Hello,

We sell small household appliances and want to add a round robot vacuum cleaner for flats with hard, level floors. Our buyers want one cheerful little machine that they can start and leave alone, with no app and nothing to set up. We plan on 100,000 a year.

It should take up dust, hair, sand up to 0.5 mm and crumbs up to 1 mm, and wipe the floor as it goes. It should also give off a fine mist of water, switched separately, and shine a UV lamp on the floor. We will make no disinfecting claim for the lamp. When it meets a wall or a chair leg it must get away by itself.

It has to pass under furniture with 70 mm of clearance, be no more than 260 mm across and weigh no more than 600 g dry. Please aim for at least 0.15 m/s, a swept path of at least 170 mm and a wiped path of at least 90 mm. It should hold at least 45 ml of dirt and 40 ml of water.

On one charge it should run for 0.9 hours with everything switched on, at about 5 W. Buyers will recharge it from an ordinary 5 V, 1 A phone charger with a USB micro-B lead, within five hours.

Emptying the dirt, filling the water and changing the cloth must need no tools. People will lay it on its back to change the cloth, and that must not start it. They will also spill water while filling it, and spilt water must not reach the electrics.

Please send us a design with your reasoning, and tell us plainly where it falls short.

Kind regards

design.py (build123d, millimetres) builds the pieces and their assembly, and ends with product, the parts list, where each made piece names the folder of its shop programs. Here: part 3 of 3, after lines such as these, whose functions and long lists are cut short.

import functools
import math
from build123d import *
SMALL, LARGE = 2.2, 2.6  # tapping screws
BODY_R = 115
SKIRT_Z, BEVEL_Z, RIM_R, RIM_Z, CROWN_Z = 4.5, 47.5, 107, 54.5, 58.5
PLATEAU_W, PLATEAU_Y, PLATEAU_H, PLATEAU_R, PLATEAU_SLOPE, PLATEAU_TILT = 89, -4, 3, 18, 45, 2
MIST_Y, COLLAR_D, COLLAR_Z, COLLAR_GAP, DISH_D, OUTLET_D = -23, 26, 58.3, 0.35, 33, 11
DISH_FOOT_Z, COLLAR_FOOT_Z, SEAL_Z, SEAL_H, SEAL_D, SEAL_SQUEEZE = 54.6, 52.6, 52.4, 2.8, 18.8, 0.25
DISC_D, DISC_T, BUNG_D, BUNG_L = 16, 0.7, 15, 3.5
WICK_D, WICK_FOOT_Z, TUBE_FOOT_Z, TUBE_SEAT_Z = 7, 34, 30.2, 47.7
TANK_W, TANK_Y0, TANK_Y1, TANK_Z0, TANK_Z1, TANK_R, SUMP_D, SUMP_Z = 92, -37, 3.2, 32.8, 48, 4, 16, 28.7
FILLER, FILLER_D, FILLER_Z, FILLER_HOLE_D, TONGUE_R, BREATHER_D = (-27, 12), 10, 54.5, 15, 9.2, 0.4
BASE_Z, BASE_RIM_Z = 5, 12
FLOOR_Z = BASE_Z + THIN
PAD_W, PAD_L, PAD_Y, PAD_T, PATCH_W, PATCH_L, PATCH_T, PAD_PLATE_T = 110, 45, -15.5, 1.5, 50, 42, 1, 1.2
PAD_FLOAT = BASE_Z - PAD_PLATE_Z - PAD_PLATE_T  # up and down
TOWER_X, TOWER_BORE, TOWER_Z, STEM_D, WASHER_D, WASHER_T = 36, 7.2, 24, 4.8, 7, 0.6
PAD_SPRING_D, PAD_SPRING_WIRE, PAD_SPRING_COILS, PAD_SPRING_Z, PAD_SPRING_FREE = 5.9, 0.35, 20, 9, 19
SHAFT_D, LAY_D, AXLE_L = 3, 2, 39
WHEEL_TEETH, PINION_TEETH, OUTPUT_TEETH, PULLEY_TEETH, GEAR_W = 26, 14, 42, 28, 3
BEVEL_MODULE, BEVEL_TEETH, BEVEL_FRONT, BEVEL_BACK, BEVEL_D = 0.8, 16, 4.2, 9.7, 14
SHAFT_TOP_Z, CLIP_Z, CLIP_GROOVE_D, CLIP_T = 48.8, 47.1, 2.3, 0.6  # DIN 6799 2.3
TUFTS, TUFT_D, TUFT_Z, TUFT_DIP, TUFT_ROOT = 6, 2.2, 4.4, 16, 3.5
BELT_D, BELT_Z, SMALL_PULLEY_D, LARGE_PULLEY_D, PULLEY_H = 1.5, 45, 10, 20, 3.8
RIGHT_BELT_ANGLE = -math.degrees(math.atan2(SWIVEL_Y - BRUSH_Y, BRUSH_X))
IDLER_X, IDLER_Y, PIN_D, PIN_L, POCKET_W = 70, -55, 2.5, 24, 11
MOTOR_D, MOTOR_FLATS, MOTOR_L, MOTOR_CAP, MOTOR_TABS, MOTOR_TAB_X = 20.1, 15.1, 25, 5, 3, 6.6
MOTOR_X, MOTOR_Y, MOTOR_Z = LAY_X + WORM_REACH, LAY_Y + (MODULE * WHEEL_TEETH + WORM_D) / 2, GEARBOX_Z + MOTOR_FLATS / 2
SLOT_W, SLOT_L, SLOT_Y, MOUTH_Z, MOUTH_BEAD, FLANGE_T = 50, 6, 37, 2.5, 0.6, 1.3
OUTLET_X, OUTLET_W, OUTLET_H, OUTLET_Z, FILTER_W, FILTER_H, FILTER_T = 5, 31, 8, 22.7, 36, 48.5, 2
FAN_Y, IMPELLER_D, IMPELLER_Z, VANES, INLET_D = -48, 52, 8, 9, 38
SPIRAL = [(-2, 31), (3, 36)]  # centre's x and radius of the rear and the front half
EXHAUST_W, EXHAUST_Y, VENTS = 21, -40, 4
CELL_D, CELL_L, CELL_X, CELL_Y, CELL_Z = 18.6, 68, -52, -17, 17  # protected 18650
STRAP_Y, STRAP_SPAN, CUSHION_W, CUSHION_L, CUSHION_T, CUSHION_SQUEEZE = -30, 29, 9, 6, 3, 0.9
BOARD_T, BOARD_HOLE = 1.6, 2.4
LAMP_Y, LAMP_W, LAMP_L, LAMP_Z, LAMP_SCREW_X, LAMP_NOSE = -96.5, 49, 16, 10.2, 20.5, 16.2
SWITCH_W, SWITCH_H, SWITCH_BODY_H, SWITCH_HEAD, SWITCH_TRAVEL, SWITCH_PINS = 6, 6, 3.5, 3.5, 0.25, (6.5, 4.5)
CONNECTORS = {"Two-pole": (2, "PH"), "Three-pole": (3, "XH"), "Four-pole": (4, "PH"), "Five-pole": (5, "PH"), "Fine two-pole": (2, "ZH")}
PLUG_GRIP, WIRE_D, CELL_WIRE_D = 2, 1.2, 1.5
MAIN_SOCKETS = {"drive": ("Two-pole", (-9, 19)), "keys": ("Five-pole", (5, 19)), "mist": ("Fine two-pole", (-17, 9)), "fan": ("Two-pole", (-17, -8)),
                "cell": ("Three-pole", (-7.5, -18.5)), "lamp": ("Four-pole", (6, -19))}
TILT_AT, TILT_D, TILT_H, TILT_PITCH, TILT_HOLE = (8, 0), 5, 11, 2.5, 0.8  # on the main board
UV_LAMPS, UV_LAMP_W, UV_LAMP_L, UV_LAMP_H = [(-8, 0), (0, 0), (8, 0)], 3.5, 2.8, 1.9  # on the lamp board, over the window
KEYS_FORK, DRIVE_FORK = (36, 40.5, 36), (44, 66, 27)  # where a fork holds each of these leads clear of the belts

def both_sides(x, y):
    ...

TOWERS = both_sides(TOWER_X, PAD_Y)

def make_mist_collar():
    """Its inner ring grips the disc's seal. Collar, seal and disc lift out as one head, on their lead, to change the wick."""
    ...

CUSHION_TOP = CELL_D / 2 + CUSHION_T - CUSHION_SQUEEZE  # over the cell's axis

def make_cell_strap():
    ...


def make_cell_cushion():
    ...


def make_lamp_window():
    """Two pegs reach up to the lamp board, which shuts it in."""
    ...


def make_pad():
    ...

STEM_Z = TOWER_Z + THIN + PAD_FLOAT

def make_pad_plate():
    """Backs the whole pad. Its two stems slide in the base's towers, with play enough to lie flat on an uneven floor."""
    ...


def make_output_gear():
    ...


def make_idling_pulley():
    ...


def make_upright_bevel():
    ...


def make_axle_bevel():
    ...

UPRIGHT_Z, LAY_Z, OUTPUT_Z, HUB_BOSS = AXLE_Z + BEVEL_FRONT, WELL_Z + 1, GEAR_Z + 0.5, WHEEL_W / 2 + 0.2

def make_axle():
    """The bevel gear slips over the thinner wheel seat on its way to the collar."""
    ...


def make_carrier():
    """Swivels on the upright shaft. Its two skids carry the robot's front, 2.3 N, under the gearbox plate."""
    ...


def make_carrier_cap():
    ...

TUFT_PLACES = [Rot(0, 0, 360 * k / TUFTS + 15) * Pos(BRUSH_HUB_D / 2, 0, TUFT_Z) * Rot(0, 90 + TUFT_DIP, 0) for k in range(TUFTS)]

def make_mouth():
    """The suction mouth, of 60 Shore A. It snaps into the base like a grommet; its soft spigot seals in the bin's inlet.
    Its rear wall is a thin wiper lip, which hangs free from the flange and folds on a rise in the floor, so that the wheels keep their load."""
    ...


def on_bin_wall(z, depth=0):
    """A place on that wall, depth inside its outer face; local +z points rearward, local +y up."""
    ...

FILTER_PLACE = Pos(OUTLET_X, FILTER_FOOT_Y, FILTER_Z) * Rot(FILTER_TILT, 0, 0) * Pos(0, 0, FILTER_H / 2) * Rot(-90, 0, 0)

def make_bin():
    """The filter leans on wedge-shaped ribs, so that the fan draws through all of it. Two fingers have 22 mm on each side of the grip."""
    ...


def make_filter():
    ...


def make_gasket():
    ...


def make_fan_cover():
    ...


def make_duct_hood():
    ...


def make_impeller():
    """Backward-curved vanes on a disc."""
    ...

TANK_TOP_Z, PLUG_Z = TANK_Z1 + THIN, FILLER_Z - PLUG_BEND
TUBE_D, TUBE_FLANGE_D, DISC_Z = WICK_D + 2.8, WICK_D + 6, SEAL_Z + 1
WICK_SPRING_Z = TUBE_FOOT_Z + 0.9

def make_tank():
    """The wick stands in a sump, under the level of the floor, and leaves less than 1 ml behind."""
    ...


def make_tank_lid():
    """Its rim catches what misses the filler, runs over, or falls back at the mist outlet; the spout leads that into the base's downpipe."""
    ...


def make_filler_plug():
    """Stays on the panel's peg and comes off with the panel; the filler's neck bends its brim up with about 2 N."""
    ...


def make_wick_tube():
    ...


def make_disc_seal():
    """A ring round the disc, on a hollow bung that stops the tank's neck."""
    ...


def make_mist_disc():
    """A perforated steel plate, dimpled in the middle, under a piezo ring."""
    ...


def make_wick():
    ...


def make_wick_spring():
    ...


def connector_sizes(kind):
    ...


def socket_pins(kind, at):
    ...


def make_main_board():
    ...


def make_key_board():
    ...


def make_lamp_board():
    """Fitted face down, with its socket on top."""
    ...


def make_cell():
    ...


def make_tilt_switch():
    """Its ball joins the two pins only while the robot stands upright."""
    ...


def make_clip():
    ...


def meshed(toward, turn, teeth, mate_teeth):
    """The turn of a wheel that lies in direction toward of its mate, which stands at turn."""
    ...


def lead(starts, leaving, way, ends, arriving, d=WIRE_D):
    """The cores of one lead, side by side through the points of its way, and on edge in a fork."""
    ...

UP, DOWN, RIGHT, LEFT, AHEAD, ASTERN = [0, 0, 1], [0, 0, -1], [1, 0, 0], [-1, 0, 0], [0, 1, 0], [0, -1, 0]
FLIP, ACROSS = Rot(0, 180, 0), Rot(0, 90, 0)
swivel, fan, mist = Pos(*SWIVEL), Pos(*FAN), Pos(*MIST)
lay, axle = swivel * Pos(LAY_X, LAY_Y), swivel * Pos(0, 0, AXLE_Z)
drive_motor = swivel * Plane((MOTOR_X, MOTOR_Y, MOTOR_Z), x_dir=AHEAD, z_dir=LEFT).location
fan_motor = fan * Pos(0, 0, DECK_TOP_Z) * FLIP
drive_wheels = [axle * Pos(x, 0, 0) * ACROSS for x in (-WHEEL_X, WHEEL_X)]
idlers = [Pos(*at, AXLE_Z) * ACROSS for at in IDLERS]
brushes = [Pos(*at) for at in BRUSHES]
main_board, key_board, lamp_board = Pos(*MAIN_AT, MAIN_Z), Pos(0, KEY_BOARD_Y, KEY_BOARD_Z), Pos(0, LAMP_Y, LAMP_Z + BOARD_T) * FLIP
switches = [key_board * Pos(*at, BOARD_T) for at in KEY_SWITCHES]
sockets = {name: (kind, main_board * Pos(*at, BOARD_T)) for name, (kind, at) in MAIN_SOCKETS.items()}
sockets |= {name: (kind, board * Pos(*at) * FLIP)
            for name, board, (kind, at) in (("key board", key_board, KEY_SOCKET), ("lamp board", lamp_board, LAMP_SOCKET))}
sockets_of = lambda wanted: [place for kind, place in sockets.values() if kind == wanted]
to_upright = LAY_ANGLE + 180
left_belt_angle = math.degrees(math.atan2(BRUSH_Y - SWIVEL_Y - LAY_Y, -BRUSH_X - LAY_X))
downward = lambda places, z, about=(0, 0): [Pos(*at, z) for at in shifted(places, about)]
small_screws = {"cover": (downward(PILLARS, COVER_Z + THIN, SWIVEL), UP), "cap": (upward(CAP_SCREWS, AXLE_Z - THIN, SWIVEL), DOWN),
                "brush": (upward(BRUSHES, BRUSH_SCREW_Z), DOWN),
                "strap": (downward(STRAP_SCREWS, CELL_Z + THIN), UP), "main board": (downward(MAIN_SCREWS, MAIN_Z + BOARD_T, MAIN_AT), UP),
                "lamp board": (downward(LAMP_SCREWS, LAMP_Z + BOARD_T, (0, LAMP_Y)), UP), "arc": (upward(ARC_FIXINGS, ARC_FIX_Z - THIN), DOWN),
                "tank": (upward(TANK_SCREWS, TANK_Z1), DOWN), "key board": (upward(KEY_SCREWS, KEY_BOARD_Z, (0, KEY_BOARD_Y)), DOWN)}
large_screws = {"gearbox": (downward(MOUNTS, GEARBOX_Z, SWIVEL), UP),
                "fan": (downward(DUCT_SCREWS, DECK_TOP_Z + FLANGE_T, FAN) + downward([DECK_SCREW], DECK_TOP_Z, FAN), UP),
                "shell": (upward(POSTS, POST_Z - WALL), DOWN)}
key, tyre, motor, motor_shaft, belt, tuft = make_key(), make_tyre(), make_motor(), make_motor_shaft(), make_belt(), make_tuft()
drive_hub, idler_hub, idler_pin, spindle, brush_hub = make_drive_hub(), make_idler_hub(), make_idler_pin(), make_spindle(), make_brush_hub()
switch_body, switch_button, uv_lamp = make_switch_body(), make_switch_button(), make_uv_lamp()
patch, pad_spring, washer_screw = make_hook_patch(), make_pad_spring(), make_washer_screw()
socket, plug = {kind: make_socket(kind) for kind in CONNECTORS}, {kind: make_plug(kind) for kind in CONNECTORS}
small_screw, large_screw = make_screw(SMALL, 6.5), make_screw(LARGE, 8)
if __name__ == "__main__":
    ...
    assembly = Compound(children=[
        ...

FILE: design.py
        swivel * Pos(0, 0, OUTPUT_Z) * Rot(0, 0, meshed(to_upright, 90, OUTPUT_TEETH, PINION_TEETH)) * make_output_gear(),  # Output gear-1
        swivel * Rot(0, 0, meshed(to_upright, to_upright, PULLEY_TEETH, PULLEY_TEETH)) * make_idling_pulley(),  # Idling pulley-1
        swivel * Pos(0, 0, CLIP_Z) * make_clip(),  # Clip-1
        axle * make_upright_bevel(),  # Upright bevel-1
        swivel * make_carrier(),  # Carrier-1
        swivel * make_carrier_cap(),  # Carrier cap-1
        axle * ACROSS * Pos(0, 0, -AXLE_L / 2) * make_axle(),  # Axle-1
        axle * ACROSS * Rot(0, 0, 180 / BEVEL_TEETH) * make_axle_bevel(),  # Axle bevel-1
        *[place * drive_hub for place in drive_wheels],  # Drive hub
        *[place * idler_hub for place in idlers],  # Idler hub
        *[place * tyre for place in drive_wheels + idlers],  # Tyre
        *[place * Pos(0, 0, -PIN_L / 2) * idler_pin for place in idlers],  # Idler pin
        *[place * spindle for place in brushes],  # Spindle
        *[place * brush_hub for place in brushes],  # Brush hub
        *[place * seat * tuft for place in brushes for seat in TUFT_PLACES],  # Tuft
        lay * Pos(0, 0, BELT_Z) * Rot(0, 0, left_belt_angle) * belt,  # Belt-1
        swivel * Pos(0, 0, BELT_Z) * Rot(0, 0, RIGHT_BELT_ANGLE) * belt,  # Belt-2
        Location() * make_mouth(),  # Mouth-1
        Location() * make_bin(),  # Dust bin-1
        FILTER_PLACE * make_filter(),  # Filter-1
        on_bin_wall(OUTLET_Z) * make_gasket(),  # Gasket-1
        fan * make_fan_cover(),  # Fan cover-1
        fan * make_duct_hood(),  # Duct hood-1
        fan_motor * motor,  # Motor-2
        fan_motor * motor_shaft,  # Motor shaft-2
        fan * Pos(0, 0, IMPELLER_Z) * make_impeller(),  # Impeller-1
        Location() * make_tank(),  # Tank-1
        Location() * make_tank_lid(),  # Tank lid-1
        Pos(*FILLER, PLUG_Z) * make_filler_plug(),  # Filler plug-1
        mist * make_wick_tube(),  # Wick tube-1
        mist * Pos(0, 0, WICK_SPRING_Z) * make_wick_spring(),  # Wick spring-1
        mist * Pos(0, 0, WICK_FOOT_Z) * make_wick(),  # Wick-1
        mist * Pos(0, 0, SEAL_Z) * make_disc_seal(),  # Disc seal-1
        mist * Pos(0, 0, DISC_Z) * make_mist_disc(),  # Mist disc-1
        mist * make_mist_collar(),  # Mist collar-1
        Pos(CELL_X, CELL_Y - CELL_L / 2, CELL_Z) * Rot(-90, 0, 0) * make_cell(),  # Cell-1
        Pos(CELL_X, STRAP_Y, CELL_Z) * make_cell_strap(),  # Cell strap-1
        Pos(CELL_X, STRAP_Y, CELL_Z + CUSHION_TOP - CUSHION_T) * make_cell_cushion(),  # Cell cushion-1
        main_board * make_main_board(),  # Main board-1
        key_board * make_key_board(),  # Key board-1
        lamp_board * make_lamp_board(),  # Lamp board-1
        Pos(0, LAMP_Y, FLOOR_Z) * make_lamp_window(),  # Lamp window-1
        *[place * switch_body for place in switches],  # Switch
        *[place * switch_button for place in switches],  # Switch button
        main_board * Pos(*TILT_AT, BOARD_T) * make_tilt_switch(),  # Tilt switch-1
        *[lamp_board * Pos(*at, BOARD_T) * uv_lamp for at in UV_LAMPS],  # UV lamp
        *[place * socket["Two-pole"] for place in sockets_of("Two-pole")],  # Two-pole socket
        *[place * socket["Three-pole"] for place in sockets_of("Three-pole")],  # Three-pole socket
        *[place * socket["Four-pole"] for place in sockets_of("Four-pole")],  # Four-pole socket
        *[place * socket["Five-pole"] for place in sockets_of("Five-pole")],  # Five-pole socket
        *[place * socket["Fine two-pole"] for place in sockets_of("Fine two-pole")],  # Fine two-pole socket
        *[place * plug["Two-pole"] for place in sockets_of("Two-pole")],  # Two-pole plug
        *[place * plug["Three-pole"] for place in sockets_of("Three-pole")],  # Three-pole plug
        *[place * plug["Four-pole"] for place in sockets_of("Four-pole")],  # Four-pole plug
        *[place * plug["Five-pole"] for place in sockets_of("Five-pole")],  # Five-pole plug
        *[place * plug["Fine two-pole"] for place in sockets_of("Fine two-pole")],  # Fine two-pole plug
        Location() * make_pad_plate(),  # Pad plate-1
        *[place * pad_spring for place in downward(TOWERS, PAD_SPRING_Z)],  # Pad spring

        *[place * washer_screw for place in downward(TOWERS, STEM_Z)],  # Washer screw
        *[place * patch for place in downward(both_sides(PAD_W / 4, PAD_Y), PAD_T)],  # Hook patch
        Pos(0, PAD_Y) * make_pad(),  # Floor pad-1
        *[place * small_screw for places, _ in small_screws.values() for place in places],  # Small screw
        *[place * large_screw for places, _ in large_screws.values() for place in places],  # Large screw
    ])

    def copies(piece, first, last=None):
        return [f"{piece}-{k}" for k in range(first, (last or first) + 1)]

    def screws(name):
        piece, sets = ("Small screw", small_screws) if name in small_screws else ("Large screw", large_screws)
        before = sum(len(sets[other][0]) for other in list(sets)[:list(sets).index(name)])
        return copies(piece, before + 1, before + len(sets[name][0]))

    def connector(name, half):
        kind = sockets[name][0]
        return f"{kind} {half}-{[n for n in sockets if sockets[n][0] == kind].index(name) + 1}"

    def put(what, way=None, travel=20):
        return {"put": [what] if isinstance(what, str) else what} | ({"from": way, "travel": travel} if way else {})

    def screw_in(name, travel=12):
        return put(screws(name), (small_screws | large_screws)[name][1], travel)

    def made(name, material, finish, **more):
        return {name: {"folder": name.lower().replace(" ", "_"), "material": material, "finish": finish, **more}}

    def bought(name, what, material, finish, **more):
        return {name: {"bought": what, "material": material, "finish": finish, **more}}

    def jst(kind):
        n, series = CONNECTORS[kind]
        header, housing, amps = {"XH": ("XH-A", "XHP", 3), "PH": ("PH-K", "PHR", 2), "ZH": ("ZR-3.4", "ZHR", 1)}[series]
        return (bought(f"{kind} socket", f"JST {series} header B{n}B-{header}, {amps} A", "PA6", "white plastic", grams=0.03 * amps * n)
                | bought(f"{kind} plug", f"JST {series} plug {housing}-{n} with crimp contacts, {amps} A", "PA6", "white plastic", grams=0.035 * amps * n))

    def hinge(name, on, moves, at, axis):
        return {"name": name, "type": "hinge", "on": on, "moves": moves, "at": list(at.position), "axis": axis}

    def points(place, *spots):
        return [tuple((place * Pos(*spot)).position) for spot in spots]

    def plug_ends(name):
        kind, place = sockets[name]
        return points(place, *[(x, y - 0.55, connector_sizes(kind)[4] + PLUG_GRIP) for x, y in socket_pins(kind, (0, 0))])

    def terminals(place):
        return points(place, *[(x, 0, -MOTOR_L - MOTOR_TABS) for x in (-MOTOR_TAB_X, MOTOR_TAB_X)])

    GREY, BLACK, WHITE = "#9c9b96 plastic", "#26272a plastic", "#f0eee6 plastic"
    ACETAL, WIRE = "acetal (POM)", "cold-heading steel C10C"
    MOTOR, SWITCH = "small brushed DC motor 130, 3.7 V, 13000 rpm, knurled shaft", "tactile switch 6 x 6 x 6, through-hole, 2.6 N"
    tufts = [copies("Tuft", 1, TUFTS), copies("Tuft", TUFTS + 1, 2 * TUFTS)]
    DRIVE_MOTOR, FAN_MOTOR = ["Motor-1", "Motor shaft-1"], ["Motor-2", "Motor shaft-2"]
    SIDES = ((1, "left"), (2, "right"))

    product = {
        "name": "Round floor-cleaning robot with mist outlet and UV lamp",
        "yearly": 100000,
        "pieces": {
            **made("Shell", "ABS", GREY), **made("Front arc", "ABS", GREY), **made("Panel", "ABS", GREY), **made("Key", "ABS", GREY),
            **made("Mist collar", "ABS", GREY), **made("Light pipe", "PC", "clear"), **made("Lamp window", "acrylic", "clear"),
            **made("Base", "ABS", GREY), **made("Cell strap", "ABS", BLACK), **made("Cell cushion", "foam", "dark grey foam"),
            **made("Pad plate", "ABS", GREY), **made("Pad spring", "stainless steel 304", "stainless steel"),
            **made("Gearbox plate", ACETAL, BLACK), **made("Gearbox cover", ACETAL, BLACK), **made("Carrier", "PA6", BLACK),
            **made("Carrier cap", "ABS", BLACK),
            **made("Worm", ACETAL, WHITE), **made("Worm wheel", "PA6", "#e6dfb8 plastic"), **made("Output gear", ACETAL, WHITE),
            **made("Driving pulley", "PA6", WHITE), **made("Idling pulley", ACETAL, WHITE), **made("Upright bevel", ACETAL, WHITE),
            **made("Axle bevel", "PA6", WHITE),
            **made("Lay shaft", WIRE, "nickel"), **made("Upright shaft", WIRE, "nickel"), **made("Axle", WIRE, "nickel"),
            **made("Drive hub", ACETAL, BLACK), **made("Idler hub", ACETAL, BLACK), **made("Tyre", "rubber NR", "black rubber"),
            **made("Spindle", ACETAL, BLACK), **made("Brush hub", "PP", BLACK),
            **made("Mouth", "TPE", "#c4c4cc plastic"), **made("Dust bin", "ABS", "#55585e plastic"),
            **made("Filter", "felt", "white felt"), **made("Gasket", "foam", "dark grey foam"), **made("Floor pad", "felt", "white felt"),
            **made("Fan cover", "ABS", BLACK), **made("Duct hood", "ABS", BLACK), **made("Impeller", "PP", WHITE),
            **made("Tank", "PP", "#dfe8ec plastic"), **made("Tank lid", "PP", "#dfe8ec plastic"), **made("Wick tube", "PP", WHITE),
            **made("Filler plug", "silicone", "white rubber"), **made("Disc seal", "silicone", "white rubber"),
            **made("Wick spring", "stainless steel 304", "stainless steel"),
            **made("Main board", "FR4", "green"), **made("Key board", "FR4", "green"), **made("Lamp board", "FR4", "green"),
            **bought("Motor", MOTOR, "steel", "zinc steel", grams=16.6), **bought("Motor shaft", MOTOR, "steel", "steel", grams=0.27),
            **bought("Cell", "lithium-ion cell 18650, 3.7 V 1500 mAh, with protection circuit, thermistor and lead", "steel", "#1f6fd0 plastic",
                     grams=38),
            **bought("Mist disc", "ultrasonic mesh atomiser disc 16 mm, 110 kHz 1.5 W, with leads", "stainless steel 316", "stainless steel",
                     grams=0.7),
            **bought("Wick", "humidifier wick 7 mm, polyester felt", "felt", "white felt", grams=0.2),
            **bought("Belt", "round drive belt 1.5 mm, endless, 180 long", "polyurethane", "#d8dcdc plastic", grams=0.4, flexible=True),
            **bought("Tuft", "tuft of nylon brush bristles 0.2 x 33", "PA6", "black plastic", grams=0.09, flexible=True),
            **bought("Hook patch", "self-adhesive low-profile hook tape 50 x 42, front corners cut away", "PA6", "white plastic", grams=0.6),
            **bought("Switch", SWITCH, "PA6", "black plastic", grams=0.25), **bought("Switch button", SWITCH, "acetal", "grey plastic", grams=0.04),
            **bought("Tilt switch", "ball tilt switch 5 x 11, through-hole, closed while upright", "steel", "nickel", grams=0.7),
            **bought("UV lamp", "UV-A LED 395 nm, 3.5 x 2.8 x 1.9, run at 10 mA", "PA6", "white plastic", grams=0.03),
            **{k: v for kind in CONNECTORS for k, v in jst(kind).items()},
            **bought("Washer screw", "washer-head tapping screw 2.2 x 6.5, washer 7", "steel", "zinc steel", grams=0.45,
                     threads=[{"male": True, "d": SMALL, "pitch": -0.8, "from": [0, 0, 0], "to": [0, 0, -6.5]}]),
            "Idler pin": {"bought": "ISO2338 2.5x24"}, "Clip": {"bought": "DIN6799 2.3", "flexible": True},
            "Small screw": {"bought": "TAPPING 2.2x6.5"}, "Large screw": {"bought": "TAPPING 2.6x8"},
        },
        "bodies": {
            "frame": ["Base-1"],
            "carrier": ["Carrier-1", "Carrier cap-1", *screws("cap")],
            "drive wheels": ["Axle-1", "Axle bevel-1", *copies("Drive hub", 1, 2), *copies("Tyre", 1, 2)],
            "upright shaft": ["Upright shaft-1", "Upright bevel-1", "Output gear-1", "Clip-1"],
            "lay shaft": ["Lay shaft-1", "Worm wheel-1", "Driving pulley-1"],
            "drive rotor": ["Motor shaft-1", "Worm-1"],
            "idling pulley": ["Idling pulley-1"],
            "fan rotor": ["Motor shaft-2", "Impeller-1"],
            **{f"{side} idler": [f"Idler hub-{k}", f"Tyre-{k + 2}"] for k, side in SIDES},
            **{f"{side} brush": [f"Spindle-{k}", f"Brush hub-{k}", screws("brush")[k - 1], *tufts[k - 1]] for k, side in SIDES},
            "mist key": ["Key-1", "Switch button-1"], "cleaning key": ["Key-2", "Switch button-2"],
            "pad": ["Pad plate-1", *copies("Washer screw", 1, 2), *copies("Hook patch", 1, 2), "Floor pad-1"],
        },
        "joins": [
            ["Panel-1", "Shell-1", "snap"], ["Clip-1", "Upright shaft-1", "snap"], ["Mouth-1", "Base-1", "snap"],
            # Each of these sits on a knurl; the motor shafts are drawn smooth
            ["Worm-1", "Motor shaft-1", "press"], ["Impeller-1", "Motor shaft-2", "press"], ["Worm wheel-1", "Lay shaft-1", "press"],
            ["Driving pulley-1", "Lay shaft-1", "press"],
            ["Output gear-1", "Upright shaft-1", "press"], ["Upright bevel-1", "Upright shaft-1", "press"], ["Axle bevel-1", "Axle-1", "press"],
            *[[f"Drive hub-{k}", "Axle-1", "press"] for k in (1, 2)],
            *[join for k in (1, 2) for join in (
                [f"Tyre-{k}", f"Drive hub-{k}", "snap"],
                [f"Tyre-{k + 2}", f"Idler hub-{k}", "snap"],  # stretched by 2% over the hub's lugs
                [f"Idler pin-{k}", "Base-1", "snap"], [f"Key-{k}", f"Switch button-{k}", "press"], [f"Switch-{k}", "Key board-1", "solder"],
                [f"Hook patch-{k}", "Pad plate-1", "glue"],
                ["Floor pad-1", f"Hook patch-{k}", "sew"],  # no thread: the hooks catch in the pad's fibres, and it peels off
                *[[name, f"Brush hub-{k}", "press"] for name in tufts[k - 1]])],  # folded round a wire anchor that is driven into the hub
            ["Gasket-1", "Dust bin-1", "glue"], ["Cell cushion-1", "Cell strap-1", "glue"], ["Filler plug-1", "Panel-1", "press"],
            ["Disc seal-1", "Mist collar-1", "press"], ["Disc seal-1", "Tank lid-1", "press"],
            ["Tilt switch-1", "Main board-1", "solder"], *[[name, "Lamp board-1", "solder"] for name in copies("UV lamp", 1, len(UV_LAMPS))],
            ["Tank-1", "Tank lid-1", "weld"],  # ultrasonic shear joint, drawn as moulded: what the two share is what melts
            *[[connector(name, "socket"), {"key board": "Key board-1", "lamp board": "Lamp board-1"}.get(name, "Main board-1"), "solder"]
              for name in sockets],
            *[[connector(name, "plug"), connector(name, "socket"), "press"]
              for name in sockets],  # held by their contacts and friction lock
        ],
        # The swivel drive is a differential: the carrier swivels freely on the upright shaft, and the axle turns by as much as the
        # carrier lags behind that shaft. Both wheels are fast on the axle, so their grip keeps the carrier's course up to 0.9 N of pull
        # (pad, bristles and idlers take 0.3), and the body swings in behind it like a trailer, against the skids' 3 to 7 mN m.
        # When the body is held back, one wheel slips and the carrier goes round
        "joints": [
            hinge("upright shaft", "frame", "upright shaft", axle, UP),
            hinge("swivel", "upright shaft", "carrier", axle, DOWN),
            hinge("axle", "carrier", "drive wheels", axle, LEFT),
            hinge("lay shaft", "frame", "lay shaft", lay * Pos(0, 0, MOTOR_Z), UP),
            hinge("drive rotor", "frame", "drive rotor", drive_motor, LEFT),
            hinge("idling pulley", "frame", "idling pulley", swivel * Pos(0, 0, BELT_Z), UP),
            hinge("fan", "frame", "fan rotor", fan_motor, DOWN),
            *[hinge(f"{side} idler", "frame", f"{side} idler", idlers[k - 1], LEFT) for k, side in SIDES],
            *[hinge(f"{side} brush", "frame", f"{side} brush", brushes[k - 1] * Pos(0, 0, BELT_Z), UP) for k, side in SIDES],
            *[{"name": name, "type": "slide", "on": "frame", "moves": name, "at": list((place * Pos(0, 0, SWITCH_H)).position), "axis": DOWN,
               "range": [0, SWITCH_TRAVEL]}
              for name, place in zip(("mist key", "cleaning key"), switches)],
            # The floor holds the pad in mid-travel; it drops to its lower stop when the robot is lifted
            {"name": "pad", "type": "slide", "on": "frame", "moves": "pad", "at": [0, PAD_Y, PAD_SPRING_Z], "axis": UP,
             "range": [-PAD_FLOAT, PAD_FLOAT], "holds_by": "load", "lifted": True},
        ],
        "stops": [{"joint": "pad", "at": PAD_FLOAT, "between": ["Pad plate-1", "Base-1"]},
                  {"joint": "pad", "at": -PAD_FLOAT, "between": ["Washer screw-1", "Base-1"]}],
        "springs": [{"copy": f"Pad spring-{k}", "from": ["pad", [*at, PAD_SPRING_Z]], "to": ["frame", [*at, TOWER_Z]]}
                    for k, at in enumerate(TOWERS, 1)],
        "couples": [
            {"follows": "axle", "drive": "swivel", "ratio": 1, "between": ["Axle bevel-1", "Upright bevel-1"]},
            {"follows": "lay shaft", "drive": "upright shaft", "ratio": -OUTPUT_TEETH / PINION_TEETH, "between": ["Worm wheel-1", "Output gear-1"]},
            {"follows": "drive rotor", "drive": "lay shaft", "ratio": -WHEEL_TEETH, "between": ["Worm-1", "Worm wheel-1"]},
            {"follows": "idling pulley", "drive": "lay shaft", "ratio": -1, "between": ["Idling pulley-1", "Driving pulley-1"]},
            {"follows": "left brush", "drive": "lay shaft", "between": ["Spindle-1", "Driving pulley-1"], "belt": "Belt-1"},
            {"follows": "right brush", "drive": "idling pulley", "between": ["Spindle-2", "Idling pulley-1"], "belt": "Belt-2"},
        ],
        # The motor gives 0.7 mN m at 10,500 rpm and 3.7 at stall; 78 to 1 at 36% makes 20 and 104 mN m at 135 rpm, which is 0.2 m/s
        "drives": [
            {"joint": "upright shaft", "by": DRIVE_MOTOR, "rated": 0.02, "peak": 0.1, "speed": 810},
            {"joint": "fan", "by": FAN_MOTOR, "rated": 0.0007, "peak": 0.0037, "speed": 63000},
        ],
        "rolls": {"along": AHEAD, "wheels": [["axle", "Tyre-1"], ["left idler", "Tyre-3"], ["right idler", "Tyre-4"]], "driven_by": "axle"},
        "tools": [{"on": "Tank-1", "at": [0, (TANK_Y0 + TANK_Y1) / 2, (TANK_Z0 + TANK_Z1) / 2], "payload_kg": 0.05}],
        # Rails: VBUS 5 V 0.6 A, from the USB socket of the lamp board through the lamp lead to the charger U1 of the main board
        #        VBAT 3.7 V, 1.4 A working, from the protected cell through the cell lead (AWG 22, 3 A plug) and the 3 A fuse F1. With both
        #        motors stalled and all else on, the 0.25 ohm of cell, lead and fuse leaves 2.5 A, 2.9 A on a full cell
        # Drive motor: Q1 and the shunt R5, drive lead.  Fan motor: Q2 and the shunt R11, fan lead.  U2 cuts either after 0.5 s over 0.9 A
        # Mist disc: Q3, the tapped choke L1 and the blocking capacitor C11, mist lead; by the shunt R13, U2 tunes it and stops it when dry
        # UV lamps: Q4 and the boost driver U3, which feeds the three in series with 10 mA, lamp lead
        # Cell thermistor: U1, cell lead.  Keys and indicator: U2, keys lead
        # Motor cut-outs: the latching comparators U4 on R5 and U5 on R11 turn off Q1 and Q2 without U2, at a current to be set by test
        # Tilt switch: open for 0.5 s, it holds U2 in reset, and resistors then keep Q1 to Q4 off; a capacitor bridges shorter shakes
        # A key starts its work when held for 1 s, and stops it at a touch; the cleaning key stops both motors
        # The firmware of U2 is no part of this design
        # The mist lead and the keys lead have slack to lift the shell by 60 and reach their plugs. The mist lead also has a loop in the
        # tray, to lift the head out; it climbs over the tray's rim and hangs in a drip loop beside the main board
        # The keys lead is drawn taut into its fork, so that it comes down between the bin's room and the right belt as the shell is closed
        "cables": [
            *lead(terminals(drive_motor), RIGHT, [(44, 83, 33), DRIVE_FORK, (44, 48, 25), (53, 22, 31)], plug_ends("drive"), DOWN),
            *lead(terminals(fan_motor), UP, [(15, -49, 52.5), (40, -48, 44), (53, -33, 38)], plug_ends("fan"), DOWN),
            *lead(points(mist, (DISC_D / 2, 0.5, DISC_Z + 0.45), (DISC_D / 2, -0.5, DISC_Z + 0.45)), RIGHT,
                  [(13, MIST_Y, 53.6), (20, -25, 52), (24, -31, 51), (31, -35, 51), (37, -29, 51), (31, -21, 51), (24, -14, 51), (26, -6, 51),
                   (33, -7, 51.5), (37, -15, 53), (41, -19, 54.8), (45.5, -20, 55.2), (52, -20, 54), (57, -19, 47), (54, -15, 36), (47, -12, 27),
                   (45, -9, 18), (45, -5, 15), (45, -1, 19), (46.5, -1, 28), (51, -1, 32)],
                  plug_ends("mist"), DOWN, 0.8),
            *lead([(CELL_X + x, CELL_Y - CELL_L / 2, CELL_Z + 3) for x in (-2, 0, 2)], ASTERN,
                  [(-42, -68, 25), (-12, -80, 27), (30, -72, 27), (54, -48, 33)], plug_ends("cell"), DOWN, CELL_WIRE_D),
            *lead(plug_ends("key board"), DOWN, [(2, 49, 35), (21, 47, 36), KEYS_FORK, (42, 28, 36), (57, 12, 44), (70, -4, 47), (84, -1, 44),
                                    (82, 7, 34)], plug_ends("keys"), DOWN),
            *lead(plug_ends("lamp board"), UP, [(26, -95, 31), (46, -72, 36), (60, -53, 39), (73, -38, 36)], plug_ends("lamp"), DOWN),
        ],
        "order": [
            {"group": "upright", "steps": [put("Upright shaft-1"), put("Upright bevel-1", DOWN, 10)]},
            {"group": "lay", "steps": [put("Lay shaft-1"), put("Worm wheel-1", DOWN, 12)]},
            {"group": "drive motor", "steps": [put(DRIVE_MOTOR), put("Worm-1", LEFT, 10)]},
            *[{"group": f"{side} wheel", "steps": [put(f"Drive hub-{k}"), put(f"Tyre-{k}", RIGHT, 12)]} for k, side in SIDES],
            {"group": "axle", "steps": [put("Axle-1"), put("Axle bevel-1", RIGHT), put("@left wheel", LEFT, 12), put("@right wheel", RIGHT, 12)]},
            {"group": "drive unit", "steps": [
                put("Gearbox plate-1"), put("Carrier-1", DOWN, 10), put("@upright", DOWN, 40), put("Output gear-1", UP), put("@lay", UP),
                put("@drive motor", UP),
                put("Gearbox cover-1", UP), screw_in("cover"), put("Driving pulley-1", UP, 10), put("Idling pulley-1", UP, 10),
                put("Clip-1", LEFT, 6),
                put("@axle", DOWN, 30), put("Carrier cap-1", DOWN), screw_in("cap")]},
            *[{"group": f"{side} idler", "steps": [put(f"Idler hub-{k}"), put(f"Tyre-{k + 2}", RIGHT, 12), put(f"Idler pin-{k}", RIGHT, 25)]}
              for k, side in SIDES],
            *[{"group": f"{side} brush", "steps": [put(f"Brush hub-{k}"),
                                    *[put(name, list(Plane(seat).z_dir), 6) for name, seat in zip(tufts[k - 1], TUFT_PLACES)]]} for k, side in SIDES],
            {"group": "fan", "steps": [put("Fan cover-1"), put(FAN_MOTOR, UP, 15), put("Impeller-1", DOWN, 12)]},
            {"group": "main board", "steps": [put("Main board-1"), put([connector(name, "socket") for name in MAIN_SOCKETS], UP, 6),
                                    put("Tilt switch-1", UP, 6)]},
            {"group": "lamp board", "steps": [put("Lamp board-1"), put(connector("lamp board", "socket"), UP, 6),
                                    put(copies("UV lamp", 1, len(UV_LAMPS)), DOWN, 6)]},
            {"group": "key board", "steps": [put("Key board-1"), *[put([f"Switch-{k}", f"Switch button-{k}"], UP, 6) for k in (1, 2)],
                                    put(connector("key board", "socket"), DOWN, 6)]},
            {"group": "disc", "steps": [put("Mist disc-1"), put("Disc seal-1", DOWN, 5)]},  # the seal is stretched over the disc
            {"group": "mist head", "steps": [put("Mist collar-1"), put("@disc", DOWN, 8)]},
            {"group": "tank", "steps": [put("Tank-1"), put("Tank lid-1", UP, 10)]},
            {"group": "top", "steps": [
                put("Shell-1"), put("Front arc-1", UP, 60), screw_in("arc"), put("Light pipe-1", DOWN, 8), put(copies("Key", 1, 2), DOWN, 10),
                put("@key board", DOWN, 55), screw_in("key board"), put(connector("key board", "plug"), DOWN, 8),
                # The mist head's plug and lead go down through the shell's outlet first, and lie over the tray's rim as the tank goes on
                put("@tank", DOWN, 55), screw_in("tank"),
                put("Wick tube-1", UP, 35), put("Wick spring-1", UP, 35), put("Wick-1", UP, 30), put("@mist head", UP, 15)]},
            {"group": "bin", "steps": [put("Dust bin-1"), put("Gasket-1", ASTERN, 5), put("Filter-1", list(-Plane(FILTER_PLACE).y_dir), 55)]},
            {"group": "panel", "steps": [put("Panel-1"), put("Filler plug-1", DOWN, 15)]},
            {"group": "strap", "steps": [put("Cell strap-1"), put("Cell cushion-1", DOWN, 15)]},
            {"group": "pad plate", "steps": [put("Pad plate-1"), put(copies("Hook patch", 1, 2), DOWN, 5), put(copies("Pad spring", 1, 2), UP, 20)]},
            put("Base-1"), put(["@left idler"], DOWN, 30), put(["@right idler"], DOWN, 30), put("Lamp window-1", UP, 8),
            put("Mouth-1", UP), put("@pad plate", DOWN, 25), put(copies("Washer screw", 1, 2), UP, 12),
            put(copies("Spindle", 1, 2), UP, 40), put("@left brush", DOWN, 12), put("@right brush", DOWN, 12), screw_in("brush"),
            put("@drive unit", UP, 35), screw_in("gearbox"),
            *[{"put": [name], "in_place": "wound"} for name in copies("Belt", 1, 2)],  # endless, stretched by 5% over the pulleys
            put("@fan", UP, 15), put("Duct hood-1", UP, 32), screw_in("fan"), put("Cell-1", UP), put("@strap", UP, 15), screw_in("strap"),
            put("@main board", UP, 10), screw_in("main board"), put("@lamp board", UP, 10), screw_in("lamp board"),
            put([connector(name, "plug") for name in (*MAIN_SOCKETS, "lamp board")], UP, 8),
            put("@top", UP, 60), screw_in("shell", 50), put("@bin", UP, 60), put("@panel", UP), put("Floor pad-1", DOWN, 5),
        ],
        "show": [
            {"move": {"cleaning key": SWITCH_TRAVEL, "mist key": SWITCH_TRAVEL}, "seconds": 0.3},
            {"move": {"cleaning key": 0, "mist key": 0}, "light": True, "seconds": 0.3},
            {"move": {"upright shaft": 720, "swivel": 720, "fan": 5400}, "seconds": 2.4, "steady": True},  # ahead
            {"move": {"upright shaft": 1080, "fan": 9000}, "seconds": 1.6,
             "steady": True},  # held back: the carrier goes round
            {"move": {"upright shaft": 1440, "swivel": 1080, "fan": 11700}, "seconds": 1.2, "steady": True},  # free again
        ],
        "spec": {"grams": 490, "size": [2 * BODY_R, 2 * BODY_R, CROWN_Z + PLATEAU_H], "volts": 3.7, "watts": 5, "run_hours": 0.9,
                 "hot": {"Wick-1": 25, "Wick spring-1": 25},
                 "flows": [{"of": "air", "bar": 0, "in": [0, SLOT_Y, BASE_Z], "out": [sum(SPIRAL[1]) - EXHAUST_W / 2, FAN_Y + EXHAUST_Y + 3, FLOOR_Z],
                            "bore": 3}]},
    }
